**Product**
A front-end module for 300 mm wafers with two load ports. It takes wafers out of closed pods, aligns and measures them, and hands them to a process tool.

**Who needs it and why**
- Chip makers and tool builders whose wafers must not meet unfiltered room air between pod and tool.
- One operator loads pods, watches the run and reads the tool's oxygen level from the front.

**Volume**
- 40 machines a year.

**Must fit**
- Pods: 25 slots at 10 mm pitch, lowest wafer 44 mm over the seat, up to 9 kg; seats to SEMI E57, doors to SEMI E62, port mounting to SEMI E63.
- Ports 505 mm apart, pod seat 900 mm above the floor.
- Each pod latch needs 1.7 N m.
- Transfer slit to the tool: 336 x 50 mm, centre 1030 mm above the floor. The wafer's centre must get at least 220 mm past the sealing face.
- Site supplies: 230 V single phase 16 A, air at 6 bar, vacuum at -80 kPa.

**Targets**
- Width up to 1850 mm, height up to 2500 mm, signal lamp included.
- Mass up to 800 kg.
- 60 wafers an hour.
- ISO class 3 air at the wafer, with a downflow of 0.3 to 0.5 m/s at the filter.
- Find each wafer's centre and notch; measure height anywhere on its face.

**Safety**
- Pod movement stops when a hand reaches in at the ports.
- After an emergency stop, wafers, pods and pod doors stay held.
- Doors to moving wafer-handling machinery stay locked until it has stopped.

**Open**
- Layout, mechanisms, materials, processes and suppliers.

---

**What the brief fixes**

With the seat at 900, wafers lie from z 944 to 1184. The robot must serve that range, the slit at 1030 and the places for aligning and measuring. Each pod puts about 90 N on its seat. Sixty wafers an hour leaves 60 s for each.

**1. Measuring above the electrics, beside the robot**

The two ports and the robot's chamber take the left of the cabinet. A column on the right holds the power electrics below, the controls above them at the front and, behind the control plate, a clean side bay with aligner and measuring station. The machine is 1670 wide over its door hinges. Electrics in a column of their own would add 554 and make 2224, over the 1850 limit. Behind the chamber they would stand between slit and tool.

**2. A robot on a track, with one fork**

A fixed robot between the ports loses twice. The aligner's centre would be √(800² + 100²) = 806 away, but the arm reaches 723. It would also point at each pod 22° off the pod's axis, so straight entry would need a separately driven wrist. The track moves ±257.5, which covers the ports at ±252.5 and brings the aligner within 557.

Two 201 links, coupled by belts, keep the fork on a radial line with one reach motor. Fully out, the wafer's centre is at 335 + 402 × cos 15° = 723 from the column.

A second fork would save exchange time. One pick or place needs about 0.65 s of track, 0.5 s of turning and 1.2 s of reaching out and back, before lifting, ramps and settling. A wafer that visits aligner, measuring stage and tool takes eight of them, or about 19 s of its 60, so one fork is enough if lifting, ramps and settling fit in the other 41.

**3. A fork that fits between wafers**

Neighbouring wafers leave 10 - 0.775 = 9.2 free. The fork is 3 thick and its pads stand 0.6 proud, so 5.6 remains for clearance above and below. It is 7075 aluminium, anodised, with the vacuum channel in its underside under a flush foil. Two 11 cups at 0.08 N/mm² hold with 15 N, twelve times the wafer's weight. The fingers stand 90 apart and pass round chucks of 70 and 80.

**4. Opening the pod**

- **Dock:** an air cylinder moves the pod 70. It has only two working positions, so a servo would add nothing. The cylinder has 5 to spare, so a locked stop screw sets the docked end.
- **Latch:** one stepper pushes a yoke that turns both keys. At the ends of the turn the lever arm is 20 × cos 45° = 14.1, so each key gets 280 / 2 × 0.0141 = 1.98 N m before friction.
- **Door:** it moves back 45 by cylinder, then down 370 by servo and ball screw. The servo is there because a sensor on the door maps the slots on the way down, and each reading needs a height. The sensor is the highest point of the lowered door, at 864.5, which is 79.5 below the first wafer.

**5. Air from roof to floor**

Two fan filter units stand on the ceiling plate, inside the 1924 cabinet. The main one gives 1000 m³/h through 0.835 × 0.735 m, or 0.45 m/s. The side bay's gives 360 m³/h through 0.36 × 0.62 m, also 0.45 m/s. Air leaves the chamber through slotted floors, and the bay through slots below its wafers.

The robot's 160 column sinks at 450 mm/s and pushes 33 m³/h out of its body. A filtered 60 m³/h fan keeps the flow at the column's gap inward.

**6. Stone only where height is measured**

A stone base under the whole machine, 1600 x 950 x 100, would weigh about 410 kg and break the mass limit. A 390 x 410 x 60 granite base of about 26 kg, on three rubber mounts, carries the measuring stage and a granite bridge. The stage moves 150 and the chuck spins, so the sensor reaches every radius of the wafer.

The rest is a welded frame, mostly of 50 x 50 x 3 S235 tube. Walls grow to 5 under the track and behind the slit. An 8 mm bulkhead carries both ports.

**7. Stopping without letting go**

A stop drops the air supply and the air valves' current. Pilot checks shut air in at both ends of each cylinder, so clamp, dock and door stay put. Vacuum and logic stay on. The drives brake for 0.5 s before their torque is dropped, and the locks on the service and bay doors release after 2 s.

A light curtain looks across both ports from a guard on the right. Three beams watch each port's window and drop that port's dock valve. The curtain's own beams span only z 980 to 1270, so a hand gets in over them, and under them through the 100 above the stage. It must be replaced by a taller one, and the reach over that worked out.

A hand can still come in behind the curtain from either end: in the model the left still has no guard, and the right one is still an open frame. Both ends need closed guards before release, the left one with a reflector for the curtain. Two things are still to be worked out: how the right one lets the beams and the sensor's cable through, and how far the service door may open, since its 184 degrees would swing it into a left guard as deep as the right one.

**Making it, at 40 a year**

- Frame: sawn tube and laser-cut plate, welded, tapped, then powder coated.
- Skins, doors and floors: laser-cut and folded sheet. Earth studs go on before coating.
- Port and robot structure: milled 6061, anodised. Dowels and datum lips on the port parts set door and dock plate square.
- Track bed and robot spine: milled from cast tooling plate.
- Port fascias and stage covers: ABS, vacuum formed and routed. Eighty of each a year don't carry an injection mould. The process asks for draft and rounded corners.
- Pins, spindles and pulleys: turned, with flats and grooves milled.
- Lenses and windows: laser-cut acrylic.

**Bought**

Guides, ball screws, motors, strain wave reducers, belts, cylinders, valves, sensors, filter units, screens, oxygen analyser, switchgear and latches.

**Order of assembly**

1. Weld, tap and coat the frame; fit castors and feet.
2. Fit deck, partition and floors.
3. Build track and robot on a bench; slide them in from the left.
4. Fit aligner, measuring station, mounting plates, ceiling and filters.
5. Build each port on a bench and bolt it to the bulkhead; fit dock plate and covers.
6. Fit front panels, doors and side guard. Wiring inside ports, robot and side bay goes in as each is built.
7. Fit the rear skins and finish wiring and piping through the open right side. Bond and fit the right skin and roof; level, focus and teach.

**Check against the brief**

| Target | Verdict |
|---|---|
| Port pitch 505, seat 900 | Met as drawn; set with the levelling feet |
| All 25 slots | Pad tops travel 931 to 1231, so height is met; clearance with a sagging fork to be tested |
| 220 past the sealing face | Met: 490 + 723 - 962 = 251 |
| Slit 336 x 50, centre 1030 | Met as drawn |
| SEMI E57, E62 and E63; 9 kg pod | Interface sizes drawn in; fit and load to be tested |
| Site supplies | Inlets and a 16 A breaker provided; peak draw to be tested |
| Latch 1.7 N m | 1.98 before friction, which may take 14%; friction of pins and bushes to be worked out, and a stronger stepper fitted if it takes more; then to be tested |
| Width 1850, height 2500 | Met: 1670 and 2224 |
| Mass 800 kg | Estimated 700 kg; to be weighed |
| 60 wafers an hour | To be tested; measuring time decides |
| Downflow 0.3 to 0.5 m/s | 0.45 at rated flow; to be measured |
| ISO class 3 | To be tested |
| Centre, notch and height | Full radius reached; accuracy to be tested |
| Oxygen level read from the front | Display faces front through the lower door, 234 above the floor; legibility for a standing operator to be tested |
| Stop for hands at the ports | Missed: a hand can come in behind the curtain from either end, and over and under its beams; front to be tested with the taller curtain and its reflector in place |
| Holding and locking after a stop | Provided; to be tested |

**Trade-offs I accept**

- The main filter leaves by the rear, and the slit's flange clamps that skin. A filter change means parting the machine from the tool.
- The air service unit stands 61 further back than the slit's sealing face, so the tool must leave that corner free; the buyer has yet to confirm that it does.
- The computer is changed by taking off the right skin.
- Elbow and wrist preload depends on sleeves lapped by hand.

design.py (build123d, millimetres) builds the pieces and their assembly, and ends with product, the parts list, where each made piece names the folder of its shop programs. Its other words: bodies: what moves as one, the first standing still; joins: how the copies of a body hold; joints: a tree, each at 0 in the pose drawn; stops: copies that meet at the end of a range; loops: pins that close a linkage; couples: gears, screws, belts and cables; cables: drawn only; order: each copy with the way it comes from, and how far; show: about six seconds of the product at work; carries: the load of its use; yearly: how many are made in a year; spec: the ratings, loads, sizes and flows of such a product; turn: leaves its place by turning; drives: what moves each axis; tools: tool points with their payload; harnesses: wires and cables with their ends, holds and runs, cut to length. Part 1 of 9:

FILE: design.py
"""Front end (EFEM) for 300 mm wafers: two load ports, a robot on a track, an aligner, a measuring station and a control column.

x = 0 lies between the ports, y = 0 is the front skin, z = 0 the floor.
The file runs: sizes, modelling features, pieces, fitting, product. Each screw is placed once, under "Fitting";
that enters its holes in HOLES, and drill() cuts them in the pieces that it joins.
"""
import math
from collections import namedtuple

from build123d import *


# ---- Sizes: enclosure
X_LEFT, X_RIGHT, HEIGHT, SKIRT_Z = -553, 1091, 1924, 46
DEPTH = 950
SKIN = 1.5
HEADER_Z, LINTEL_RIGHT, PAN_DEPTH = 1571, 537, 90
TUBE, TUBE_WALL = 50, 3
FRAME_Y, BULKHEAD_T = 63, 8
POST_X = (X_LEFT + SKIN + TUBE / 2, LINTEL_RIGHT - SKIN - TUBE / 2, X_RIGHT - SKIN - TUBE / 2)
POST_Y = (FRAME_Y + TUBE / 2, DEPTH - SKIN - TUBE / 2)
BASE_Z, FLOOR_Z, DECK_Z, CEILING_Z, FRAME_TOP = 70, 120, 800, 1450, HEIGHT - SKIN  # underside of the frame, then the tops of its rails
CHAMBER_X, CABINET_X, MIDDLE_X, MIDDLE_Y = (POST_X[0] + POST_X[1]) / 2, (POST_X[1] + POST_X[2]) / 2, (X_LEFT + X_RIGHT) / 2, sum(POST_Y) / 2
LONG_RAIL, SHORT_RAIL, CROSS_RAIL = POST_X[1] - POST_X[0] - TUBE, POST_X[2] - POST_X[1] - TUBE, POST_Y[1] - POST_Y[0] - TUBE
CROSS_SCREWS_Y = (MIDDLE_Y - 270, MIDDLE_Y + 300)
REAR_SCREWS_Z = (250, 1000, 1750)
JAMB_DEPTH, JAMB_W = 55, (60, 30, 45)
HINGE_POST = (20, 60)
FOOT_X, FOOT_PAD_T, FOOT_NUT_H = (-400, 330, 1010), 12, 8
CASTOR_PLATE, CASTOR_PLATE_T = (130, 200), 10  # a castor swivels 13 clear of the foot beside it
CEILING_T, DECK_T, MOUNTING_T = 3, 6, 2.5
CONTROL_Y, POWER_Y = 200, 400  # backs of the two mounting plates
MAIN_FFU, BAY_FFU = (875, 775, 310), (400, 660, 220)  # length, width, fan wheel
MAIN_FFU_AT, BAY_FFU_AT, FFU_LEDGE = (CHAMBER_X, MIDDLE_Y), (CABINET_X, 563), 20
FFU_EARS, FFU_EAR_T = {"Main": (-260, 260), "Bay": (0,)}, 7  # the hold-down ears are the gasket's metal stop
FFU_GASKET, FFU_GAP, CEILING_LEDGE = (12, 6), 4, (25, 8)  # width and free thickness; room left for it; flat bar under the ceiling's edges
IONISER_Y, IONISER_SCREWS = 200, 900  # under the filter's face
BAY_OUTLET, BAY_OUTLET_ROWS = (60, 8), (14, 9, 876)  # slots under the wafers of the side bay; pitch, count and middle height of their rows
SLIT, SLIT_Z = (336, 50), 1030  # slit 300 to the process tool
SLIT_RAILS_Z, SLIT_FLANGE_W, SLIT_FLANGE_T = (905, 1095), 440, 12  # the forearm reaches in between the rails
ISOLATOR_AT, CABINET_FAN_AT, GLAND_AT = (960, 620), (720, 560), (980, 200)  # x and z on the rear skin
AIR_UNIT_AT, SKIN_EARTH_AT = (700, 320), (900, 330)  # x and z on the rear skin, outside and inside
INLET_EARTHS_Z = {"cord": 530, "feed": 660}  # on the post beside the isolator
UNIONS_AT = [(620 + 50 * k, 200) for k in range(4)]  # air, vacuum, sample in, sample out

# ---- Sizes: doors and controls; places are x and z
DOOR_LEFT, DOOR_SPLIT_Z, DOOR_DEPTH, HINGE_GAP = 540, 780, 25, 5.5
DOOR_GAP, DOOR_SWING = DOOR_LEFT - LINTEL_RIGHT + SKIN, {"Upper door": 196, "Lower door": 220, "Service door": 184, "Bay door": 195}
HINGE_X, HINGE_OUT, HINGE_L = X_RIGHT - SKIN - HINGE_POST[0], 7, 78
DOOR_W = HINGE_X - HINGE_GAP - DOOR_LEFT
DOOR_X = DOOR_LEFT + DOOR_W / 2
UPPER_DOOR_Z, LOWER_DOOR_Z = (DOOR_SPLIT_Z + 1.5, HEADER_Z - 2), (SKIRT_Z, DOOR_SPLIT_Z - 1.5)
UPPER_HINGES_Z, LOWER_HINGES_Z = (851, 1457), (160, 683)
SERVICE_DOOR_W, SERVICE_DOOR_Z, SERVICE_HINGES_Z = CROSS_RAIL - 10, (FLOOR_Z + 3, CEILING_Z - TUBE - 3), (300, 1220)
SERVICE_WINDOW, SERVICE_WINDOW_UP, SERVICE_HANDLE_Z = (480, 420), 320, 1000
WINDOW_TAPE_W, WINDOW_TAPE_T = 19, 1.1
BAY_POST_Y, BAY_DOOR_Z, BAY_HINGES_Z, BAY_HANDLE_Z = CONTROL_Y + 1 + TUBE / 2, (DECK_Z + DECK_T + 5, CEILING_Z - TUBE - 3), (950, 1300), 1060
BAY_DOOR_W = POST_Y[1] - BAY_POST_Y - TUBE - 10
LOCK, LOCK_IN, LOCK_SLOT_AT, LOCK_LEAD_AT = (35, 140), 28, (20, -52), (25, 11)  # a guard lock's side and height; its face behind the door's
HANDLE_IN, HANDLE_Z, HANDLE_CUT = 64.5, 1165, (45, 97)
LATCH_IN, LATCHES_Z, LATCH_CUT = 33, (126, 697), (18, 42)
SCREEN, SCREEN_CUT, SCREEN_AT = (384, 305), (356, 277), (816, 1402)
HOOD, HOOD_TILT, HOOD_FOOT = (410, 333), 15, (817, -25, 1579)  # face, lean, middle of its lower edge
BUTTON_PLATE, BUTTON_AT, BUTTON_PITCH, BUTTON_HOLE = (246, 91), (800, 1169), 66, 22.4
BUTTON_DROP = 5
KEYBOARD_TRAY, KEYBOARD_SHEET, KEYBOARD_TILT, KEYBOARD_BACK = (376, 152), 4, 22.5, (808, -30, 901)
KEYBOARD_FACE, KEYBOARD_FORWARD, KEYBOARD_RIM, KEY_PITCH = (336, 92), 9, 11, (17.5, 16)
KEYBOARD_BRACKET_AT, KEYBOARD_ARM_W, KEYBOARD_ARM_LIP, KEYBOARD_ARM_SCREWS = (800, 914), 112, (26, 8), 62
GROMMET_AT, GROMMET_CUT = (945, 901), (44, 16)
ANALYSER_AT, ANALYSER_Y, ANALYSER_FACE, ANALYSER_DISPLAY, ANALYSER_DISPLAY_AT = (815, 226), 34, (274, 150), (66, 48), (-50, 8)
ANALYSER_WINDOW, ANALYSER_WINDOW_R, ANALYSER_WINDOW_Z, COLLAR_GAP = (309, 180), 30, 240, 2
ANALYSER_CASE = (230, 125, 230)
TOWER_AT, TOWER_OUT, TOWER_D, TOWER_TIER, TOWER_LAMPS_Z, TOWER_BASE_H = (-393, 1678), 55, 42, 41, 2010, 82
TOWER_POLE_D, TOWER_SOCKET, TOWER_FLANGE_T, TOWER_CABLE_DROP = 22, 30, 6, 38
BACKING_T = 3  # tapped plates welded behind the skins
PENDANT_AT, HOOK_HOLES_X = (460, 1486), (355, 390)
PENDANT_NOSE = [(9, 4), (9, 6), (9.5, 6.5), (9.5, 7.5), (8.5, 9), (0, 9)]  # with the bead that its cap snaps over
GUARD_X, GUARD_REACH, GUARD_Z, PROFILE = 520, 450, (854, 1396), 30
CURTAIN_Y = PROFILE + 14 - GUARD_REACH  # 21 in front of the deepest undocked pod

# ---- Sizes: load port, about its own middle; pins to SEMI E57, door to SEMI E62, plate to SEMI E63
PORT_PITCH, PORT_W, PORT_Z = 505, 470, (112, 1386)
PLATE_Y, PLATE_T = 43, 12
PORT_BOLTS = [(x, z) for x in (-222, 222) for z in (140, 720, 1350)]
SEAT_Z, DOCK_STROKE, DOOR_Y = 900, 70, 40
POD_Y = DOOR_Y - 166 - DOCK_STROKE  # the wafers' axis, undocked
POD_PINS = [(-115, 80), (115, 80), (0, -120)]
POD_PLUNGERS = [(-88, 34), (88, 34), (-18, -94)]
CLAMP_OFF, CLAMP_PULL = 56, 4
POD_PIN_STUD, DOOR_PIN_STUD, CLAMP_STUD = (6, 9), (8, 14), (5, 7)  # thread and length
DOOR_PIN_PILOT, DOOR_PIN_SHOULDER, CUP_BASE_T = (9, 5), (12, 1.2), 1.5  # diameters and lengths
KEY_PIN, KEY_PIN_Z, KEY_LEVER_Z = (2.5, 16), 5.1, 1.1  # the pin across lever and key; it and the lever lie so far behind the door
KEY_PIN_PRESS = 0.02
KEY_HEAD, CLAMP_HEAD = (13, 4, 6, 10, 1.5), (20, 8, 13, 18, 3)  # length, width, heights and corner radius
DOCK_T, DOCK_RAIL_X, DOCK_BLOCK_Y = 10, 38, -240
DOCK_PLATE_W, DOCK_PLATE_Y, DATUM_LINE = 256, (-154, 146), 0.4
DOCK_PLATE_HOLES = {12: [(-72, -95), (72, -95)], 9: [(-88, 118), (88, 118)]}  # by diameter; the stage cover's screws pass through them
DOCK_CYLINDER_STROKE = 75  # it has 5 to spare when the dock is on its stop screw
STOP_SCREW, STOP_SCREW_Z, STOP_SCREW_OUT, SCREW_POST = (6, 30), 32, 6, (14, 36, 40)  # set to +-3
DATUM_LIP = 3  # height of the ribs that bear on a guide block's reference side
PORT_DOOR, PORT_DOOR_T, PORT_DOOR_Z = (365, 307), 12, SEAT_Z + 166.5
KEY_X, KEY_LEVER, DOOR_PINS, CUP_RECESS = 129, 20, [(-70, 105), (70, -105)], 5
KEY_THROW = KEY_LEVER * math.sin(math.radians(45))
YOKE_OFF = 20  # the yoke's rail lies so far below the keys and its screw so far above
YOKE_HALF, YOKE_NECK, KEY_SCREW_H, KEY_MOTOR, KEY_WALL = KEY_X + 10, 10, 24, (42, 56), 8
DOOR_COVER, DOOR_COVER_DEPTH, MAPPER_DEPTH = (326, 290), 50, 30
BEAM_OFF = 162  # the beam that finds a protruding wafer runs from above the window to below it
ARM_X, ARM_T, ARM_H, ARM_SCREWS_Z = 50, 12, 50, (921, 997)
DOOR_RETRACT, RETRACT_STROKE, DOOR_DROP = 45, 50, 370  # the cylinder has stroke to spare when the door is shut
DOOR_OVERRUN, DOOR_NUT_SINK = 2, 8  # from either working place of the lift to its bumper; the ball nut lies so deep in the table
LUG_T, LUG_W, CHEEK_T, RETRACT_LUG_Y = 12, 30, 40, 22
TABLE_Z, TABLE_T, SLIDE_Y, SLIDE_T, PORT_RAIL_X, PORT_SCREW_Z = 520, 20, -90, 10, 86, 580
SHELF_Z, SHELF_T, SHELF_W, GUSSET_X = 800, 12, 300, 144
COVER_WALL, COVER_DRAFT, STAGE_R = 3, 1.5, 6
STAGE_FRONT, STAGE_Z, SHOULDER_Z, STAGE_TOP = -424, 745, 842, 880
STAGE_SIDE = [(155, STAGE_FRONT, 42), (213, -240, 420), (192, 60, 0)]  # x, y and radius of its corners
DECK_W, DECK_COVE, RAMP_Y, RAMP_RISE = 252, 18, -125, 22
STAGE_SLOT_W, STAGE_SLOT_Y, STAGE_BUTTON_AT, STAGE_EYES, STAGE_BACK = 130, (STAGE_FRONT + 12, -38), (92, -400), [(-149, -371), (149, -371)], -0.5
RISER_W, RISER_NECK, RISER_LEDGE, STAGE_WINDOW_Y = STAGE_SLOT_W - 4, (-135, 85), 14, (STAGE_FRONT + 10, -334)
SHUTTER_L, SHUTTER_T = 78, 4
SHUTTER_Z = STAGE_TOP - COVER_WALL - 3.5 - SHUTTER_T  # it passes 0.5 under the stage's pane
# Routed openings: width, length, corner radius, middle. The dock's slot, which is open behind, the access button and the eyes of the pod sensors
STAGE_OPENINGS = [(STAGE_SLOT_W, 10 - STAGE_SLOT_Y[0], 5, (0, 5 + STAGE_SLOT_Y[0] / 2)), (26, 12, 3, STAGE_BUTTON_AT), *((8, 22, 3.5, eye) for eye in STAGE_EYES)]
FASCIA_Z, FASCIA_FACE_TOP, FASCIA_MOUTH, FASCIA_THROAT, FASCIA_R, FASCIA_NOTCH_R = 776, 1340, (412, 359, 1), (394, 347, 5), 7.5, 4.5  # the funnel: width, height, middle over the door's
FASCIA_EYE, FASCIA_TOP_EYES = (200, 175, 18), (150, 190)
# Obstacle beams along the window's sides and top: x and z of receiver and emitter, behind their eyes
OBSTACLE_BEAMS = {"left": ((-200.5, 876), (-189.5, 1264)), "top": ((-223, 1244.5), (223, 1244.5)), "right": ((200.5, 876), (189.5, 1264))}
POD_BEAM, POD_SENSOR_H = ((STAGE_EYES[0][1], SHOULDER_Z - COVER_WALL / 2), (13, 1248)), 13  # y and z of its two eyes; height of a sensor's head
# Where shelf, stage and docked plate pass the fascia: half width, bottom, top, depth
FASCIA_NOTCHES = [(SHELF_W / 2 + 3, FASCIA_Z - 10, SHELF_Z + SHELF_T + 4, PLATE_Y), (116, FASCIA_Z - 10, STAGE_TOP + 6, 10), (132, STAGE_TOP + 4, SEAT_Z + 4, 24)]
LAMP_Z, LAMP_WINDOW, LAMP_WINDOW_R, LAMP_PITCH, LAMP_D = 1295.5, (363, 53), 5, 36.75, 22
LAMP_COLOURS = ("Yellow", "Green", "Blue", "Blue", "Blue", "Green", "Amber", "Red", "Green")
LEG_FRONT, LEG_Z, LEG_T, LEG_WINDOW_Z = -210, 58, 2, 241

# ---- Sizes: robot, about its column, lift fully down
TRACK_Y, TRACK_TRAVEL, TRACK_RAIL_Y, TRACK_BLOCK_X, BEARER_OFF, BEARER_WALL = 490, 257.5, 70, 70, 115, 5
BED, BED_T, BED_FEET, JACK_OFF, TRACK_PLATE_T = (796, 230), 20, (440, 206), 22, 12
SADDLE_RISE, SADDLE_EAR, SADDLE_FLOOR, SADDLE_TUNNEL, SADDLE_HUMP = 41, 18, 16, (74, 23), (90, 34)  # tunnel and hump: width and height
SADDLE_L = 2 * TRACK_BLOCK_X + 60
STOP_POST, STOP_TOE, STOP_Y, STOP_AXIS_Z = (20, 30, 62), (80, 16), 111, 46  # the track's end stops: length, width and height; length and height
TRACK_COVER_W, TRACK_COVER_SKIRT, TRACK_COVER_H = 188, 18, 65  # its underside over the bed
SPLICE, SPLICE_Y = (60, 30, 3), 70  # the straps under the joint of its halves
TRACK_NUT_X, GREASE_TUBE = -15, (8, 86)  # seat of the nut's flange; diameter and length
BODY_W, BODY_FRONT, SPINE_Y, SPINE_T = 330, -120, 128, 20
CARRIAGE_Z, CARRIAGE_T, BODY_TOP_Z, BODY_TOP_T = 210, 20, 788, 10
LIFT_STROKE, LIFT_POSE, LIFT_RAIL_X, LIFT_SCREW_Z, LIFT_MOTOR_AT = 300, 100, 65, 295, (120, 68)
LIFT_SHELF_Z, LIFT_SHELF_T = 330, 20  # its top
LIFT_STOPS_X = (42, 31)  # the pairs under and over the shelf
CHEEK = (140, 40, 30)
EXHAUST_AT, EXHAUST_D, EXHAUST_SCREWS = (120, 125), 76, [(-35.75, 35.75), (35.75, -35.75)]  # the fan on the spine
EXHAUST_LEAD, EXHAUST_LEAD_D = 33, 10  # its lead comes in at a free corner
Bridge = namedtuple("Bridge", "length width span height wall foot screws")  # of a motor; height: under its top
LIFT_BRIDGE = Bridge(64, 104, 60, 30, 6, 8, [(-22, -44), (22, -44), (22, 44)])
COLUMN_D, COLUMN_WALL, COLUMN_SEAT, COLUMN_FOOT_T, CAP_Z, CAP_T = 160, 10, 141, 12, 800, 20
BELT_PITCH, BELT_W, TEETH_W, PITCH_LINE, GROOVE_R, GROOVE_SINK = 5, 9, 12, 0.57, 1.65, 0.5
MOTOR_TEETH, INPUT_TEETH, SMALL_TEETH, LARGE_TEETH = 20, 28, 30, 60
TURN_MOTOR_OFF, REACH_MOTOR_OFF, LINK = 105, 44.5, 201  # centres for belts of 350, 210 and 635
IDLER, IDLER_AT, IDLER_TRAVEL, BELT_BACK = (8, 22, 11), (85, 28), 4, 1.7  # a roller on the back of each link's belt, placed from the large pulley
LINK_R, LINK_WALL, LINK_H = (60, 36), 8, 41
UPPER_ARM_Z, FOREARM_Z, UPPER_BELT_Z, FORE_BELT_Z = 825, 875, 832, 892
WRIST_Z, WRIST_T, FORK_T, PAD_PROUD, HAND = 917, 10, 3, 0.6, 335  # HAND: wrist axis to the wafer's centre
WRIST_L, WRIST_DRILLING, FORK_PORT, FINGER_OFF, PAD_AT, REST_AT = 135, 2.5, 105, 60, HAND + 85, HAND - 128
FOIL_T, FOIL_W, FORK_CHANNEL, REST_POCKET = 0.3, 11, (5, 0.9), (14, 1)
PAD, PAD_POCKET, PAD_CUP, PAD_BORE = (13.4, 2), (13.8, 1.6), (11, 0.3), 2  # diameters and depths
PAD_BALL_R, PAD_SOCKET, PAD_RING, PAD_GROOVE = 10, 4, (12, 1), (12.1, 1.1)
ARM_FOLDED, ARM_STRETCHED = 122, 15  # upper arm against the line of reach
ARM_BEARING, BEARING_SHOULDERS, WRIST_BEARING_Z = (20, 32, 7), (23.5, 28), 15  # 6804
SPINDLE_GAP, JOINT_SEAL, JOINT_SEAL_SEAT = 0.4, (4, 2), (8.2, 1.3)  # over the ends of the elbow's and the wrist's spindle, so that the screws clamp the inner rings
HUB_D, HUB_RELIEF, SHOULDER_PILOT, POST_SEAT = 52, (5, 25), 62, 40
SPINDLE_BORE, SPINDLE_SEAL, SEAL_SEAT, SWIVEL_ROOM, SWIVEL_Z, SWIVEL_BARB = 4.2, (5, 1), (7.5, 0.8), 13, 18, (11, 15)  # the vacuum's way; heights are over a link's underside
ELBOW_BORE, FOREARM_PORT, FOREARM_DRILLING_Z = (5, 36), 40, 36

# ---- Sizes: aligner and measuring station
CHUCK_Z = 1025
ALIGNER_AT, ALIGNER_CASE, ALIGNER_BASE_Z, ALIGNER_BASE_T = (800, 390), 200, DECK_Z + DECK_T + 10, 10
ALIGNER_FRAME, ALIGNER_TIER, ALIGNER_SHIFT, ALIGNER_ROD_Y, ALIGNER_AXIS_Z = 90, 50, 8, 30, 22
ALIGNER_CASE_H = CHUCK_Z - 20 - ALIGNER_BASE_Z
ROD_D, ROD_SEAT = 8, 8.02  # the guide rods slide into their seats by hand
SPIN_BRIDGE = Bridge(54, 84, 48, 65, 6, 8, [(0, -36), (0, 36)])
ALIGNER_CHUCK, CHUCK_SHAFT, CHUCK_GROOVE = (70, 26), (8, 16), (3, 0.5)
STATION_AT, SCAN_STROKE, SCAN_RAIL_Y, SCAN_CARRIAGE_L = (770, 735), 150, 55, 100
SCAN_STOP_Y = 40  # the bumpers stand clear of the leads
GRANITE, GRANITE_X, GRANITE_Z = (390, 410, 60), 65, DECK_Z + DECK_T + 25
BRIDGE_X, BRIDGE_T, BRIDGE_H, BRIDGE_LEG = 215, 60, 260, 45
BRIDGE_ARCH = (GRANITE[1] / 2 - BRIDGE_LEG, BRIDGE_H - 80, 15)  # its upper corner and radius
WAFER_T, WORKING_DISTANCE, FOCUS_TRAVEL = 0.775, 30, 6
HEAD_SCREWS, CAMERA_ARM, OPTIC_FACE = 140, (196, 56, 12), 23  # OPTIC_FACE: from the axis of sensor or camera to its mounting face
SCAN_PLATE_T, INSERT, MEASURING_CHUCK, SPINDLE_NOSE = 12, (14, 20), (80, 25), 50

# ---- Sizes: electrics; x from the middle of a mounting plate, or of a port
RAIL_L, RAIL_X, RAIL_H, DUCT, DUCT_PITCH = 400, -20, 7.5, (40, 60), 20
MAINS_RAIL_Z, MAINS_DUCTS_Z, DRIVES_Z, DRIVES_X, DRIVE = 450, (354, 540), 660, (-160, -60, 40, 140), (60, 144, 170)
SUPPLY_RAIL_Z, CONTROL_DUCT_Z, CONTROL_RAIL_Z, ALIGNER_BOARD_Z = 1070, 1170, 1270, 885
# Width, height, depth and terminals in a row
RAIL_DEVICES = {"Line filter": (50, 95, 75, 3), "Main breaker": (35.6, 85, 73.5, 2), "Branch breaker": (35.6, 85, 73.5, 2), "Contactor": (45, 85, 102.5, 3),
                "Terminal block": (62.4, 47.7, 47.5, 12), "Feed terminals": (63, 45, 47.5, 18), "Power supply": (85, 125, 133.5, 4), "Circuit protector": (70, 90, 80, 12), "Safety relay": (67.5, 100, 120.5, 12),
                "Controller": (130, 100, 75, 14), "IO module": (70, 100, 75, 10), "Network switch": (45, 110, 90, 2), "Pressure sensor": (52, 85, 60, 4)}
CABLE_WAY = (68, 38, 18)  # cut for a cable grommet
TIE_HOLE, TIE_DEPTH, SADDLE_H = 4.5, 21, 6
PORTS_WAY, ROBOT_WAY, IONISER_WAY = (157, 150), (TRACK_Y + 200, 150), (157, 1365)  # y and z in the partition
JAMB_WAY, JAMB_BUSH = (GUARD_X - PROFILE / 2 - 5.5, 1335), (8, 6.4)  # x and z of the area sensor's cable
BAY_LOCK_WAY = (X_RIGHT - LOCK_IN - LOCK_LEAD_AT[1], 1340)  # x and z of the lock's cable through the bay post
BAY_WAY, CEILING_WAY = (135, 860), (1003, 140)  # in the control plate; x and y in the ceiling
DISTRIBUTOR_AT, EARTH_Z, DOOR_EARTH_IN = (570, 640), 220, 30
# Saddles for cable ties inside the doors: x, z and turn
UPPER_DOOR_SADDLES = {"hinge": (1035, 1150, 0), "buttons": (992, 1230, 90), "keyboard": (GROMMET_AT[0], 1150, 0), "keyboard plug": (GROMMET_AT[0], 1035, 0)}
PORT_DOOR_SADDLES = {"upper": (-108, 1132, 0), "lower": (10, 1018, 90)}
DOOR_EARTHS_Z = {"Upper door": (1230, 1460), "Lower door": (330, 560), "Service door": (500, 730), "Bay door": (1010, 1240)}  # on the frame and on the door
BONDS_AT = {"Partition": (780, 400), "Cabinet floor": (790, 1010), "Right skin": (740, 320), "Roof": (740, 990)}  # the panels' earth studs: y, and z or x
PORT_BOARD_AT, MANIFOLD_AT, SUPPLY_HOLE, MOTOR_HOLE, BEAM_LEAD = (-140, 540), (-170, 400), (-150, 235), (124, 235), (9, 190)
SHELF_SLOT_AT, ARM_SLOT, DOOR_SENSOR_AT = (-100, -5), (57, 30), (108, 89)
SLIDE_EAR, TABLE_EAR, EAR_W = (-97, -110), (-76, -50), 14  # tips of the ears that the hanging loops are tied to
SPINE_WAY, SPINE_BUSH, TWIST_DROP, TWIST_OFF, ALIGNER_ENTRY_X = (-120, 53), (60, 52), 85, 4, 80
CHAIN, CHAIN_INSIDE, CHAIN_PITCH, CHAIN_R, CHAIN_LINKS, CHAIN_END_X = (61, 23), (50, 18), 30.5, 75, 17, -165
CHAIN_STRAIGHT = (CHAIN_LINKS * CHAIN_PITCH - math.pi * CHAIN_R) / 2
CHAIN_END_T, CHAIN_END_PLAY, CHAIN_TIE = 3, 0.5, 24

# ---- Sizes: circuit boards, and their sockets with the nets of each line in the order of the pins
BOARD_T, PORT_BOARD, LAMP_BOARD, ALIGNER_BOARD = 1.6, (160, 100, 3), (360, 44, 2), (160, 100, 3)
Socket = namedtuple("Socket", "family at turn lines")
FEED, LAMP_BUS = {"feed": "+24V_IN GND BUS_A BUS_B +24V_SAFE GND"}, {"lamps": "+5V GND DATA CLOCK LATCH"}
HANDOFF_IN, HANDOFF_OUT = "VALID CS_0 CS_1 TR_REQ BUSY COMPT CONT", "L_REQ U_REQ READY HO_AVBL ES"  # SEMI E84, a tool's load port
PORT_VALVES = "DOCK_IN DOCK_OUT CLAMP_DOWN CLAMP_UP DOOR_BACK DOOR_HOME"  # a coil for each way of each cylinder
PORT_SOCKETS = {
    "J1": Socket("Micro-Fit", (-71, 8), 90, FEED),
    "J2": Socket("JST XH", (-42, 43), 0, {"valves": f"+24V_MOTION {PORT_VALVES} +24V VACUUM_VALVE VACUUM_OK GND"}),
    "J3": Socket("JST PHD", (73, 12), 90, {"left pod": "+24V GND POD_LEFT", "right pod": "+24V GND POD_RIGHT", "dock": "+24V DOCKED UNDOCKED", "beam": "+24V GND BEAM",
                                           "button": "+24V BUTTON BUTTON_LAMP", "tag": "+24V GND TAG_A TAG_B"}),
    "J4": Socket("JST PHD", (73, -20), 90, {"plunger 1": "+24V SEATED_1", "plunger 2": "+24V SEATED_2", "plunger 3": "+24V SEATED_3", "clamp": "+24V CLAMPED RELEASED"}),
    "J5": Socket("JST XH", (-14, -43), 0, {"key motor": "A1 A2 B1 B2"}),
    "J6": Socket("JST PHD", (30, -43), 0, {"key encoder": "+5V GND COUNT_A COUNT_B", "mapping": "+24V GND WAFER", "pod door": "+24V GND POD_DOOR", "retract": "+24V SHUT RETRACTED"}),
    "J7": Socket("JST PHD", (44, 43), 0, {**LAMP_BUS, "emitter": "+24V GND", "left pod emitter": "+24V GND", "right pod emitter": "+24V GND",
                                         "left eye": "+24V GND EYE_1", "top eye": "EYE_1 GND EYE_2", "right eye": "EYE_2 GND NO_OBSTACLE",  # each receiver feeds the next
                                         **{f"{side} eye emitter": "+24V GND" for side in OBSTACLE_BEAMS}}),
    "J8": Socket("JST PHD", (0, 43), 0, {"handoff": f"+24V GND {HANDOFF_OUT} {HANDOFF_IN}"})}
LAMP_SOCKETS = {"J1": Socket("JST XH", (-170, 4), 270, LAMP_BUS)}
ALIGNER_SOCKETS = {
    "J1": Socket("Micro-Fit", (-71, 28), 90, FEED),
    "J2": Socket("Micro-Fit", (0, -41), 0, {f"{axis} motor": f"{axis}_A1 {axis}_A2 {axis}_B1 {axis}_B2" for axis in "XYS"}),
    "J3": Socket("JST PHD", (35, 43), 0, {**{f"{axis} encoder": f"+5V GND {axis}_COUNT_A {axis}_COUNT_B" for axis in "XYS"}, "edge": "+24V GND EDGE"})}

# ---- Catalogue sizes
Rail = namedtuple("Rail", "w h pitch screw sink top gap block_w block_l steel_l holes tap seat")  # top: of a block over the face in which the rail's seat is milled
RAILS = {12: Rail(12, 8, 25, 3, 4.5, 13, 3, 27, 45.4, 32.4, (20, 20), 3, 0),
         15: Rail(15, 15, 60, 4, 5.3, 27, 4.3, 34, 61.4, 39.4, (26, 26), 4, 1),
         20: Rail(20, 17.5, 60, 5, 8.5, 29, 4.6, 44, 77.5, 50.5, (36, 32), 5, 1)}
GUIDES = {"Yoke rail": (12, 80), "Retract rail": (15, 120), "Short guide rail": (15, 160), "Scan rail": (15, 230), "Lift rail": (15, 460), "Door lift rail": (20, 470), "Track rail": (20, 770)}
BallScrew = namedtuple("BallScrew", "lead thread nut_d nut_l flange flats circle journal free journal_l end end_l axis block_w block_h ears holes")
BALL_SCREWS = {16: BallScrew(10, 444, 28, 57, 48, 40, 38, 12, 10, 36, 10, 15, 25, 60, 43, 35, 46),
               20: BallScrew(20, 620, 39, 47, 62, 46, 50, 15, 15, 40, 12, 20, 28, 70, 48, 38, 54)}
NUT_FLANGE_T = 10
BUMPER, BUMPER_Z, STOP_BLOCK_H = (16, 12), 37, 46  # diameter and length; its axis over the base
STOP_BLOCKS = {"Long stop block": (44, 20, [(16, 0), (34, 0)]), "Wide stop block": (24, 42, [(9, -13), (9, 13)])}  # length, width, screws
ABSORBER_D, ABSORBER_PITCH, ABSORBER_L, ABSORBER_STROKE = 20, 1.5, 80, 12.5
STEPPER_SCREWS, KEY_MOTOR_SCREWS = [(-11.5, -11.5), (11.5, 11.5)], [(-15.5, -15.5), (15.5, 15.5)]
Servo = namedtuple("Servo", "circle holes screw spigot flange_t shaft shaft_l")
SERVOS = {40: Servo(46, 2, 4, 30, 5, 8, 25), 60: Servo(70, 4, 5, 50, 7.5, 14, 30)}
MOTORS = {"Door lift motor": (40, 118), "Arm motor": (40, 82), "Track motor": (60, 100), "Lift motor": (60, 136)}  # flange and length
Reducer = namedtuple("Reducer", "flange flange_t circle body depth out_z length bore out_d out_circle in_d in_circle")
REDUCERS = {17: Reducer(84, 7, 74, 64, 28.5, 20, 56.5, 19, 54, 40, 32, 25.5), 20: Reducer(95, 8, 84, 74, 25.5, 19, 51.5, 21, 62, 46, 34, 27.5)}
REDUCER_PILOT = 30
CYLINDER_W, CYLINDER_H, CYLINDER_DEAD, ROD_OUT = 40, 26, 46, 6
Thread = namedtuple("Thread", "pitch clear head key flats")
THREADS = {2.5: Thread(0.45, 2.9, 4.5, 2, 5), 3: Thread(0.5, 3.4, 5.5, 2.5, 5.5), 4: Thread(0.7, 4.5, 7, 3, 7), 5: Thread(0.8, 5.5, 8.5, 4, 8),
           6: Thread(1, 6.6, 10, 5, 10), 8: Thread(1.25, 9, 13, 6, 13), 10: Thread(1.5, 11, 16, 8, 16), 16: Thread(2, 17.5, 24, 14, 24)}
SCREW_LENGTHS = (6, 8, 10, 12, 16, 20, 25, 30, 35, 40, 45, 50, 55, 60, 70)
NUT_HEIGHTS = {5: 4.7, 6: 5.2, 8: 6.8}
PULLEY_PINCH = [(2.5, 10, TEETH_W + 4)]  # clamp screws of hubs: size, distance from the axis, height
PINCHES = {"Door lift coupling": [(3, 8.5, 4.5), (3, 8.5, 27.5)], "Track coupling": [(4, 11.5, 5.5), (4, 11.5, 34.5)]}
PRESS = 0.03  # interference of pins and rods
PILOT, SLIP, LEAD_IN = 2, 0.04, 0.5  # depth of a locating recess, clearance of its spigot, chamfer
DOWEL_PLAY = 2  # along the slot that takes the second dowel of a pair
STUD_L = 6  # of the standoffs
RUN_OUT = 3  # pitches of drilled hole under a screw's tip

UP, DOWN, LEFT, RIGHT, FRONT, BACK = (0, 0, 1), (0, 0, -1), (-1, 0, 0), (1, 0, 0), (0, -1, 0), (0, 1, 0)
ADD, CUT = Mode.ADD, Mode.SUBTRACT
Bore = namedtuple("Bore", "kind at along d depth")  # kind: clear, counterbore, countersink, ream or tap
HOLES = {}  # piece: its screw and dowel holes, in its own coordinates
SEATS, SLOTS = {}, {}  # piece: the seats of its rails and the slots for its dowels, likewise


# ---- Modelling features

def grid(dx, dy, x=0, y=0):
    """The corners of a rectangle about (x, y); two points if one side is 0."""
    return sorted({(x + i * dx / 2, y + j * dy / 2) for i in (-1, 1) for j in (-1, 1)})


def ring(d, count, start=0):
    return [(d / 2 * math.cos(a), d / 2 * math.sin(a)) for a in (math.radians(start + 360 * k / count) for k in range(count))]


def row(pitch, count, middle=0):
    return [middle + pitch * (k - (count - 1) / 2) for k in range(count)]


def outline(corners):
    """A flat face from corners (x, y) or (x, y, radius)."""
    spots, edges, ends = [Vector(c[0], c[1]) for c in corners], [], []
    for k, corner in enumerate(corners):
        here, radius = spots[k], corner[2] if len(corner) > 2 else 0
        back, on = (spots[k - 1] - here).normalized(), (spots[(k + 1) % len(spots)] - here).normalized()
        half = math.acos(max(-1, min(1, back.dot(on)))) / 2
        ends.append((here + back * (radius / math.tan(half)), here + on * (radius / math.tan(half))))
        if radius:
            edges.append(Edge.make_three_point_arc(ends[-1][0], here + (back + on).normalized() * (radius / math.sin(half) - radius), ends[-1][1]))
    edges += [Edge.make_line(ends[k - 1][1], ends[k][0]) for k in range(len(ends)) if (ends[k - 1][1] - ends[k][0]).length > 1e-6]
    face = Face(Wire.combine(edges, 1e-6)[0])
    return face if face.normal_at().Z > 0 else -face


def oblong(w, h, r=0, at=(0, 0)):
    return outline([(at[0] + i * w / 2, at[1] + j * h / 2, r) for i, j in ((-1, -1), (1, -1), (1, 1), (-1, 1))])


def both_sides(half):
    """Corners on the +x side, and their mirror images."""
    return [*half, *[(-c[0], *c[1:]) for c in half[::-1]]]


def shrunk(corners, by):
    """Convex corners (x, y, radius), counterclockwise, moved inward."""
    spots = [Vector(x, y) for x, y, _ in corners]
    normals = [Vector(a.Y - b.Y, b.X - a.X).normalized() for a, b in zip(spots, spots[1:] + spots[:1])]
    moved = [spot + (normals[k - 1] + normals[k]) * (by / (1 + normals[k - 1].dot(normals[k]))) for k, spot in enumerate(spots)]
    return [(spot.X, spot.Y, max(corner[2] - by, 0)) for spot, corner in zip(moved, corners)]


def creases(body):
    """The edges at which a body's faces meet at an angle."""
    normals = {}
    for face in body.faces():
        for edge in face.edges():
            normals.setdefault(edge, []).append(face.normal_at(edge @ 0.5))
    return [edge for edge, pair in normals.items() if pair[0].get_angle(pair[-1]) > 20]


def prism(face, z0, z1, mode=ADD, plane=Plane.XY):
    """Extrudes a face, or a list of corners, between two heights over a plane."""
    face = outline(face) if isinstance(face, list) else face
    extrude(plane.offset(z0) * face, amount=z1 - z0, dir=plane.z_dir, mode=mode)


def slab(w, h, z0, z1, r=0, at=(0, 0), mode=ADD, plane=Plane.XY):
    """A rectangular pad or pocket at one place or a list of places."""
    with BuildSketch(plane.offset(z0)) as sketch:
        with Locations(*(at if isinstance(at, list) else [at])):
            RectangleRounded(w, h, r) if r else Rectangle(w, h)
    extrude(sketch.sketch, amount=z1 - z0, mode=mode)


def disc(d, z0, z1, at=(0, 0), mode=ADD, plane=Plane.XY):
    """A round boss or hole at one place or a list of places."""
    with BuildSketch(plane.offset(z0)) as sketch:
        with Locations(*(at if isinstance(at, list) else [at])):
            Circle(d / 2)
    extrude(sketch.sketch, amount=z1 - z0, mode=mode)


def block(x0, x1, y0, y1, z0, z1, r=0, mode=ADD):
    slab(x1 - x0, y1 - y0, z0, z1, r, ((x0 + x1) / 2, (y0 + y1) / 2), mode)


def hexagon(flats, z0, z1, mode=ADD):
    prism(ring(flats / math.cos(math.pi / 6), 6), z0, z1, mode)


def turned(profile, mode=ADD):
    """Revolves corners (radius, z) about z."""
    revolve(Plane.XZ * outline(profile), Axis.Z, mode=mode)


def spigot(d, z0, z1, mode=ADD):
    """A shaft with a lead-in at z1; cut, it is a bore with its lead-in there."""
    lead, flare = math.copysign(LEAD_IN, z1 - z0), LEAD_IN if mode == CUT else -LEAD_IN
    turned([(0, z0), (d / 2, z0), (d / 2, z1 - lead), (d / 2 + flare, z1), (0, z1)], mode)


def relief(d):
    """Diameter and width of the undercut behind a thread."""
    return round(d - 1.5 * THREADS[d].pitch, 1), 2 * THREADS[d].pitch


def stud(d, length):
    """The profile of a threaded end under z = 0, with its chamfer and undercut."""
    root, width = relief(d)
    return [(0, -length), (root / 2, -length), (d / 2, (d - root) / 2 - length), (d / 2, -width), (root / 2, -width), (root / 2, 0)]


def folded(line, t):
    """The section of a bent sheet that lies to the left of the line; the inside radius is t, or a corner's third number."""
    spots = [Vector(p[0], p[1]) for p in line]
    normals = [Vector(a.Y - b.Y, b.X - a.X).normalized() for a, b in zip(spots, spots[1:])]
    near, far = [], []
    for k, spot in enumerate(spots):
        before, after = normals[max(k - 1, 0)], normals[min(k, len(normals) - 1)]
        turn, inside = before.cross(after).Z, line[k][2] if len(line[k]) > 2 else t
        radii = (0, 0) if abs(turn) < 1e-9 else (inside + t, inside) if turn > 0 else (inside, inside + t)
        other = spot + (before + after) * (t / (1 + before.dot(after)))
        near.append((spot.X, spot.Y, radii[0]))
        far.append((other.X, other.Y, radii[1]))
    return near + far[::-1]


def pan(w, h, t, depths, leans=(0, 0, 0, 0)):
    """A sheet with its outer face on z = 0 and flanges toward -z on its right, top, left and bottom; the corners are relieved."""
    margin = 6 * t if any(leans) else 4 * t
    slab(w - margin, h - margin, -t, 0)
    for side, (depth, lean) in enumerate(zip(depths, leans)):
        reach, half = (h / 2, w / 2) if side % 2 else (w / 2, h / 2)
        plane, slope = Plane.XZ.rotated((0, 0, 90 * side)), math.tan(math.radians(lean))
        tip = (reach - depth * slope, -depth)
        prism(folded([tip, (reach, 0), (reach - 4 * t, 0)], t), 3 * t - half, half - 3 * t, plane=plane)
        if not any(leans):
            prism(folded([tip, (reach, -3 * t)], t), t + 0.2 - half, half - t - 0.2, plane=plane)


def box_tube(w, h, length, wall=TUBE_WALL):
    slab(w, h, -length / 2, length / 2, wall + 1)
    slab(w - 2 * wall, h - 2 * wall, -length / 2, length / 2, 1, mode=CUT)


def vents(length, width, xs, ys, z0, z1):
    with BuildSketch(Plane.XY.offset(z0)) as slots:
        with Locations(*[(x, y) for x in xs for y in ys]):
            SlotOverall(length, width)
    extrude(slots.sketch, amount=z1 - z0, mode=CUT)


def loop(r0, r1, centres, *idlers):
    """The face round two circles, one at the origin and one on +x; idlers (x, y, radius) press its +y side in."""
    wheels, spans = [(Vector(), r0), (Vector(centres, 0), r1), *((Vector(x, y), -r) for x, y, r in idlers)], []
    for (a, ra), (b, rb) in zip(wheels, wheels[1:] + wheels[:1]):
        out = (b - a).normalized().rotate(Axis.Z, -math.degrees(math.acos((ra - rb) / (b - a).length)))
        spans.append(Edge.make_line(a + out * ra, b + out * rb))
    return Face(Wire([edge for span, after in zip(spans, spans[1:] + spans[:1]) for edge in (span, Edge.make_tangent_arc(span @ 1, span % 1, after @ 0))]))


def tip_radius(teeth):
    return teeth * BELT_PITCH / (2 * math.pi) - PITCH_LINE


def toothed(teeth, z0):
    """The rim of a 5M pulley."""
    with BuildSketch(Plane.XY.offset(z0)) as rim:
        Circle(tip_radius(teeth))
        with PolarLocations(tip_radius(teeth), teeth):
            SlotCenterToCenter(2 * GROOVE_SINK, 2 * GROOVE_R, mode=CUT)
    extrude(rim.sketch, amount=TEETH_W)


def belt_lead_in(teeth, top):
    """Tapers the top of a pulley's teeth, so that a slack belt slides down over them."""
    tip = tip_radius(teeth)
    turned([(tip - 1.5, top), (tip + 1, top - 2.5), (tip + 1, top)], CUT)


def rail_seats(piece):
    """Cuts the shallow slots whose edges line the piece's rails up."""
    for at, along, up, length, size in sorted(SEATS[piece]):
        slab(length + 9, RAILS[size].w + 0.06, -RAILS[size].seat, 0, 4.2, mode=CUT, plane=Plane(at, along, up))


def drill(piece):
    """Cuts the piece's screw and dowel holes."""
    for kind in ("counterbore", "countersink", "clear", "ream", "tap"):
        bores = [(b, Plane(b.at, z_dir=b.along)) for b in HOLES.get(piece, []) if b.kind == kind]
        if bores:
            add([Solid.make_cone(b.d / 2, b.d / 2 - b.depth, b.depth, on) if kind == "countersink" else Solid.make_cylinder(b.d / 2, b.depth, on) for b, on in bores], mode=CUT)
    for mouth, d, depth in SLOTS.get(piece, {}).values():
        with BuildSketch(mouth) as slot:
            SlotCenterToCenter(DOWEL_PLAY, d + SLIP)
        extrude(slot.sketch, amount=depth, mode=CUT)


# ---- Pieces: frame


def make_frame_post():
    # Upright of the welded frame
    with BuildPart() as part:
        box_tube(TUBE, TUBE, FRAME_TOP - BASE_Z)
        drill("Frame post")
    return part.part


def make_long_rail():
    # Across the robot's chamber
    with BuildPart() as part:
        box_tube(TUBE, TUBE, LONG_RAIL)
        drill("Long rail")
    return part.part


def make_slit_rail():
    # Behind the slit's flange; it takes the push of the process tool's gasket
    with BuildPart() as part:
        box_tube(TUBE, TUBE, LONG_RAIL, BEARER_WALL)
        drill("Slit rail")
    return part.part


def make_track_bearer():
    # Carries the track and the floors
    with BuildPart() as part:
        box_tube(TUBE, TUBE, LONG_RAIL, BEARER_WALL)
        drill("Track bearer")
    return part.part


def make_short_rail():
    # Across the control column
    with BuildPart() as part:
        box_tube(TUBE, TUBE, SHORT_RAIL)
        drill("Short rail")
    return part.part


def make_cross_rail():
    # From front post to rear post
    with BuildPart() as part:
        box_tube(TUBE, TUBE, CROSS_RAIL)
        drill("Cross rail")
    return part.part


def make_mullion():
    # Backs the bulkhead between the ports
    with BuildPart() as part:
        box_tube(TUBE, TUBE, CEILING_Z - TUBE - FLOOR_Z)
    return part.part


def make_bay_post():
    # Takes the bay door's latch and lock
    with BuildPart() as part:
        box_tube(TUBE, TUBE, CEILING_Z - TUBE - DECK_Z)
        drill("Bay post")
    return part.part


def make_long_ledge():
    # Seam-welded along a rail; it bears the ceiling under the main filter's gasket
    with BuildPart() as part:
        slab(*CEILING_LEDGE, 2 - LONG_RAIL / 2, LONG_RAIL / 2 - 2)
    return part.part


def make_short_ledge():
    # The same behind the side bay's filter
    with BuildPart() as part:
        slab(*CEILING_LEDGE, -SHORT_RAIL / 2, SHORT_RAIL / 2)
    return part.part


def make_left_jamb():
    # Beside port A
    with BuildPart() as part:
        box_tube(JAMB_W[0], JAMB_DEPTH, PORT_Z[1] - SKIRT_Z)
    return part.part


def make_middle_jamb():
    # Between the ports
    with BuildPart() as part:
        box_tube(JAMB_W[1], JAMB_DEPTH, PORT_Z[1] - SKIRT_Z)
    return part.part


def make_right_jamb():
    # Between port B and the doors
    with BuildPart() as part:
        box_tube(JAMB_W[2], JAMB_DEPTH, PORT_Z[1] - SKIRT_Z)
        drill("Right jamb")
    return part.part


def make_hinge_post():
    # Carries both front doors
    with BuildPart() as part:
        box_tube(*HINGE_POST, HEADER_Z - 1 - SKIRT_Z)
        drill("Hinge post")
    return part.part


def make_bulkhead():
    # The SEMI E63 face that both ports bolt to
    with BuildPart() as part:
        block(X_LEFT + SKIN + 6, LINTEL_RIGHT - SKIN - 6, 6, CEILING_Z - TUBE / 2 - BASE_Z, -BULKHEAD_T, 0)
        slab(410, 1110, -BULKHEAD_T, 0, 15, grid(PORT_PITCH, 0, y=665), CUT)
        drill("Bulkhead")
    return part.part


def make_foot_pad():
    # Tapped for a levelling foot
    with BuildPart() as part:
        slab(50, 40, -FOOT_PAD_T, 0, 3)
        drill("Foot pad")
    return part.part


def make_castor_plate():
    # Gusset in a corner of the base
    with BuildPart() as part:
        slab(*CASTOR_PLATE, 0, CASTOR_PLATE_T, 5)
        drill("Castor plate")
    return part.part


def make_levelling_foot():
    # It winds up 28, and then rides 22 over the floor
    with BuildPart() as part:
        turned([(0, 0), (60, 0), (60, 8, 2), (34, 8), (18, 14), (8, 14), (8, 88), (0, 88)])
        disc(THREADS[10].clear, 0, 8, grid(92, 0), CUT)  # for two floor anchors M10
        hexagon(19, 14, 22)
        hexagon(THREADS[16].flats, BASE_Z - FOOT_PAD_T - FOOT_NUT_H, BASE_Z - FOOT_PAD_T)
    return part.part


def make_castor():
    with BuildPart() as part:
        disc(16, 0, CASTOR_PLATE_T)
        hexagon(30, -5, 0)
        disc(60, -22, -5)
        for y in (-25, 21):
            prism([(-20, -20), (26, -20), (34, -80, 8), (8, -80, 8)], y, y + 4, plane=Plane.XZ)
        disc(12, -25, 25, (20, -67), plane=Plane.XZ)
        disc(66, -20, 20, (20, -67), plane=Plane.XZ)  # the wheel hangs clear of the floor once the feet are down
    return part.part


# ---- Pieces: skins, floors and walls


def make_header_panel():
    # Top front panel, with a hole for the tower's cable and an opening behind the upper screen
    z = (HEADER_Z + 1 + HEIGHT) / 2
    with BuildPart() as part:
        pan(X_RIGHT - X_LEFT, HEIGHT - HEADER_Z - 1, SKIN, (PAN_DEPTH, PAN_DEPTH, PAN_DEPTH, 25))
        slab(*SCREEN, -SKIN, 0, 10, (HOOD_FOOT[0] - MIDDLE_X, -4), CUT)
        disc(14, -SKIN, 0, (TOWER_AT[0] - MIDDLE_X, TOWER_AT[1] - TOWER_CABLE_DROP - z), CUT)
        drill("Header panel")
    return part.part

def make_screen_hood():
    # Wedge that tips the upper screen toward the operator
    with BuildPart() as part:
        (w, h), tilt = HOOD, math.radians(HOOD_TILT)
        low, high = -HOOD_FOOT[1], -HOOD_FOOT[1] + h * math.sin(tilt)
        side = [(-h / 2 + 0.2, -3 * SKIN), (-h / 2 + SKIN - low * math.sin(tilt), -low * math.cos(tilt) - SKIN * math.tan(tilt)), (h / 2 - 2 - high * math.sin(tilt), 2 * math.tan(tilt) - high * math.cos(tilt)), (h / 2 - 3.2, -3 * SKIN)]
        pan(w, h, SKIN, (3 * SKIN, high * math.cos(tilt), 3 * SKIN, low * math.cos(tilt)), (0, HOOD_TILT, 0, -HOOD_TILT))
        for x in (-w / 2, w / 2 - SKIN):
            prism(side, x, x + SKIN, plane=Plane.YZ)
        slab(*SCREEN_CUT, -SKIN, 0, 2, mode=CUT)
        drill("Screen hood")
    return part.part


def make_lintel_panel():
    # Above the ports; takes the teach pendant's socket and has two holes for its hook
    x, z = (X_LEFT + LINTEL_RIGHT) / 2, (PORT_Z[1] + HEADER_Z) / 2
    with BuildPart() as part:
        pan(LINTEL_RIGHT - X_LEFT, HEADER_Z - PORT_Z[1] - 4, SKIN, (PAN_DEPTH, 25, PAN_DEPTH, JAMB_DEPTH - 1))
        block(0, LINTEL_RIGHT - x, PORT_Z[1] - z, CEILING_Z + 2 - z, -PAN_DEPTH, 2 - FRAME_Y, mode=CUT)  # clears a rail of the frame
        disc(BUTTON_HOLE, -SKIN, 0, (PENDANT_AT[0] - x, PENDANT_AT[1] - z), CUT)
        disc(7, -SKIN, 0, [(hole - x, PENDANT_AT[1] - z) for hole in HOOK_HOLES_X], CUT)
        drill("Lintel panel")
    return part.part


def make_right_skin():
    # With air outlets for the electrics, and the bay door's opening
    with BuildPart() as part:
        prism([(6, 0), (DEPTH, 0), (DEPTH, FRAME_TOP - SKIRT_Z), (PAN_DEPTH + 1, FRAME_TOP - SKIRT_Z), (PAN_DEPTH + 1, HEADER_Z - SKIRT_Z), (6, HEADER_Z - SKIRT_Z)], -SKIN, 0)
        vents(60, 5, row(75, 3, 250), row(14, 8, 600), -SKIN, 0)
        vents(50, 5, [150], row(14, 8, 1260), -SKIN, 0)
        block(BAY_POST_Y + TUBE / 2, POST_Y[1] - TUBE / 2 + HINGE_OUT, DECK_Z + DECK_T - SKIRT_Z, CEILING_Z - TUBE - SKIRT_Z, -SKIN, 0, 2, CUT)
        drill("Right skin")
    return part.part


def make_left_skin():
    # Above the service door
    with BuildPart() as part:
        block(-DEPTH, -PAN_DEPTH - 1, 0, FRAME_TOP - CEILING_Z + TUBE, -SKIN, 0)
        drill("Left skin")
    return part.part


def make_chamber_rear_skin():
    # Faces the process tool
    with BuildPart() as part:
        block(0.5 - POST_X[1], -X_LEFT - SKIN, 0, FRAME_TOP - SKIRT_Z, -SKIN, 0)
        slab(SLIT[0] + 4, SLIT[1] + 4, -SKIN, 0, 6, (0, SLIT_Z - SKIRT_Z), CUT)
        drill("Chamber rear skin")
    return part.part


def make_cabinet_rear_skin():
    # Carries isolator, air service unit, fan and the inlets, and lets the side bay's air out
    spots = [(CABINET_X - x, z - SKIRT_Z) for x, z in (ISOLATOR_AT, CABINET_FAN_AT, GLAND_AT, *UNIONS_AT)]
    with BuildPart() as part:
        block(CABINET_X - X_RIGHT + SKIN, CABINET_X - POST_X[1] - 0.5, 0, FRAME_TOP - SKIRT_Z, -SKIN, 0)
        disc(BUTTON_HOLE, -SKIN, 0, spots[0], CUT)
        slab(177, 177, -SKIN, 0, 2, spots[1], CUT)
        disc(25.4, -SKIN, 0, spots[2], CUT)
        disc(16.4, -SKIN, 0, spots[3:], CUT)
        vents(*BAY_OUTLET, row(70, 7), row(*BAY_OUTLET_ROWS[:2], BAY_OUTLET_ROWS[2] - SKIRT_Z), -SKIN, 0)
        drill("Cabinet rear skin")
    return part.part


def make_slit_flange():
    # Slit 300, on which the process tool's gasket seats; it is screwed through the skin to both slit rails
    with BuildPart() as part:
        block(-SLIT_FLANGE_W / 2, SLIT_FLANGE_W / 2, SLIT_RAILS_Z[0] - TUBE / 2 - SLIT_Z, SLIT_RAILS_Z[1] + TUBE / 2 - SLIT_Z, 0, SLIT_FLANGE_T, 8)
        slab(*SLIT, 0, SLIT_FLANGE_T, 5, mode=CUT)
        drill("Slit flange")
    return part.part


def make_roof():
    # Slotted over both fans
    with BuildPart() as part:
        block(X_LEFT, X_RIGHT, PAN_DEPTH + 1, DEPTH, 0, SKIN)
        vents(130, 10, row(145, 5, MAIN_FFU_AT[0]), row(30, 23, MAIN_FFU_AT[1]), 0, SKIN)
        vents(130, 10, row(145, 2, BAY_FFU_AT[0]), row(30, 21, BAY_FFU_AT[1]), 0, SKIN)
        drill("Roof")
    return part.part


def make_partition():
    # Between chamber and electrics, open to the side bay
    with BuildPart() as part:
        block(1 - CROSS_RAIL / 2, CROSS_RAIL / 2 - 1, 2, CEILING_Z - FLOOR_Z - 1, -SKIN, 0)
        block(12 - CROSS_RAIL / 2, MIDDLE_Y - CONTROL_Y, DECK_Z - FLOOR_Z, CEILING_Z - TUBE - FLOOR_Z, -SKIN, 0, 10, CUT)
        slab(*CABLE_WAY[:2], -SKIN, 0, CABLE_WAY[2], [(MIDDLE_Y - y, z - FLOOR_Z) for y, z in (PORTS_WAY, ROBOT_WAY, IONISER_WAY)], CUT)
        drill("Partition")
    return part.part


def make_ceiling_plate():
    # Ledge for the gaskets of both fan filter units
    with BuildPart() as part:
        block(X_LEFT + 3, X_RIGHT - 3, MIDDLE_Y - CROSS_RAIL / 2 + 0.5, MIDDLE_Y + CROSS_RAIL / 2 - 0.5, 0, CEILING_T)
        for (length, width, _), at in ((MAIN_FFU, MAIN_FFU_AT), (BAY_FFU, BAY_FFU_AT)):
            slab(length - 2 * FFU_LEDGE, width - 2 * FFU_LEDGE, 0, CEILING_T, 5, at, CUT)
        prism(oblong(*CABLE_WAY, CEILING_WAY), 0, CEILING_T, CUT)
        drill("Ceiling plate")
    return part.part


def make_front_floor():
    # The clean air leaves by its slots
    with BuildPart() as part:
        block(4 - LONG_RAIL / 2, LONG_RAIL / 2 - 4, 0, TRACK_Y - BEARER_OFF - 2 - POST_Y[0], 0, SKIN)
        slab(TUBE + 4, TUBE + 4, 0, SKIN, 2, (-CHAMBER_X, 0), CUT)
        vents(140, 10, row(155, 6), row(22, 10, 146), 0, SKIN)
        drill("Front floor")
    return part.part


def make_rear_floor():
    # The clean air leaves by its slots
    with BuildPart() as part:
        block(4 - LONG_RAIL / 2, LONG_RAIL / 2 - 4, TRACK_Y + BEARER_OFF + 2 - POST_Y[1], 0, 0, SKIN)
        vents(140, 10, row(155, 6), row(22, 7, -113), 0, SKIN)
        drill("Rear floor")
    return part.part


def make_cabinet_floor():
    # Under the electrics
    with BuildPart() as part:
        slab(SHORT_RAIL + 70, CROSS_RAIL - 2, 0, SKIN, 3)
        drill("Cabinet floor")
    return part.part


def make_bay_deck():
    # Carries aligner and measuring station
    with BuildPart() as part:
        block(-SHORT_RAIL / 2 - TUBE + 1, SHORT_RAIL / 2 + TUBE - 1, CONTROL_Y - 35 - MIDDLE_Y, CROSS_RAIL / 2 - 0.5, 0, DECK_T, 3)
        slab(2 * TUBE, TUBE + 2, 0, DECK_T, 2, (SHORT_RAIL / 2 + TUBE - 1, BAY_POST_Y - MIDDLE_Y), CUT)  # round the bay post
        drill("Bay deck")
    return part.part


def make_control_plate():
    # Mounting plate behind the upper door, and front wall of the side bay
    h, half = CEILING_Z - TUBE - DECK_Z - DECK_T, SHORT_RAIL / 2 + TUBE - 1
    with BuildPart() as part:
        prism(folded([(-32, 0), (0, 0), (0, h), (-32, h)], MOUNTING_T), -half, half, plane=Plane.YZ)
        prism(oblong(*CABLE_WAY, (BAY_WAY[0], BAY_WAY[1] - DECK_Z - DECK_T)), 0, MOUNTING_T, CUT, Plane.XZ)
        drill("Control plate")
    return part.part


def make_bay_liner():
    # Hangs behind the control plate, and keeps its screws and ties out of the air that falls on the wafers
    with BuildPart() as part:
        prism(folded([(0.5, -460), (10, -460), (10, -1), (38, -1)], 1), 1 - SHORT_RAIL / 2 - TUBE, SHORT_RAIL / 2 - 1, plane=Plane.YZ)
        drill("Bay liner")
    return part.part


def make_power_plate():
    # Mounting plate behind the lower door
    with BuildPart() as part:
        prism(folded([(40, MOUNTING_T), (0, MOUNTING_T), (0, DECK_Z - FLOOR_Z - 6)], MOUNTING_T), 24 - SHORT_RAIL / 2, SHORT_RAIL / 2 - 24, plane=Plane.YZ)
        drill("Power plate")
    return part.part
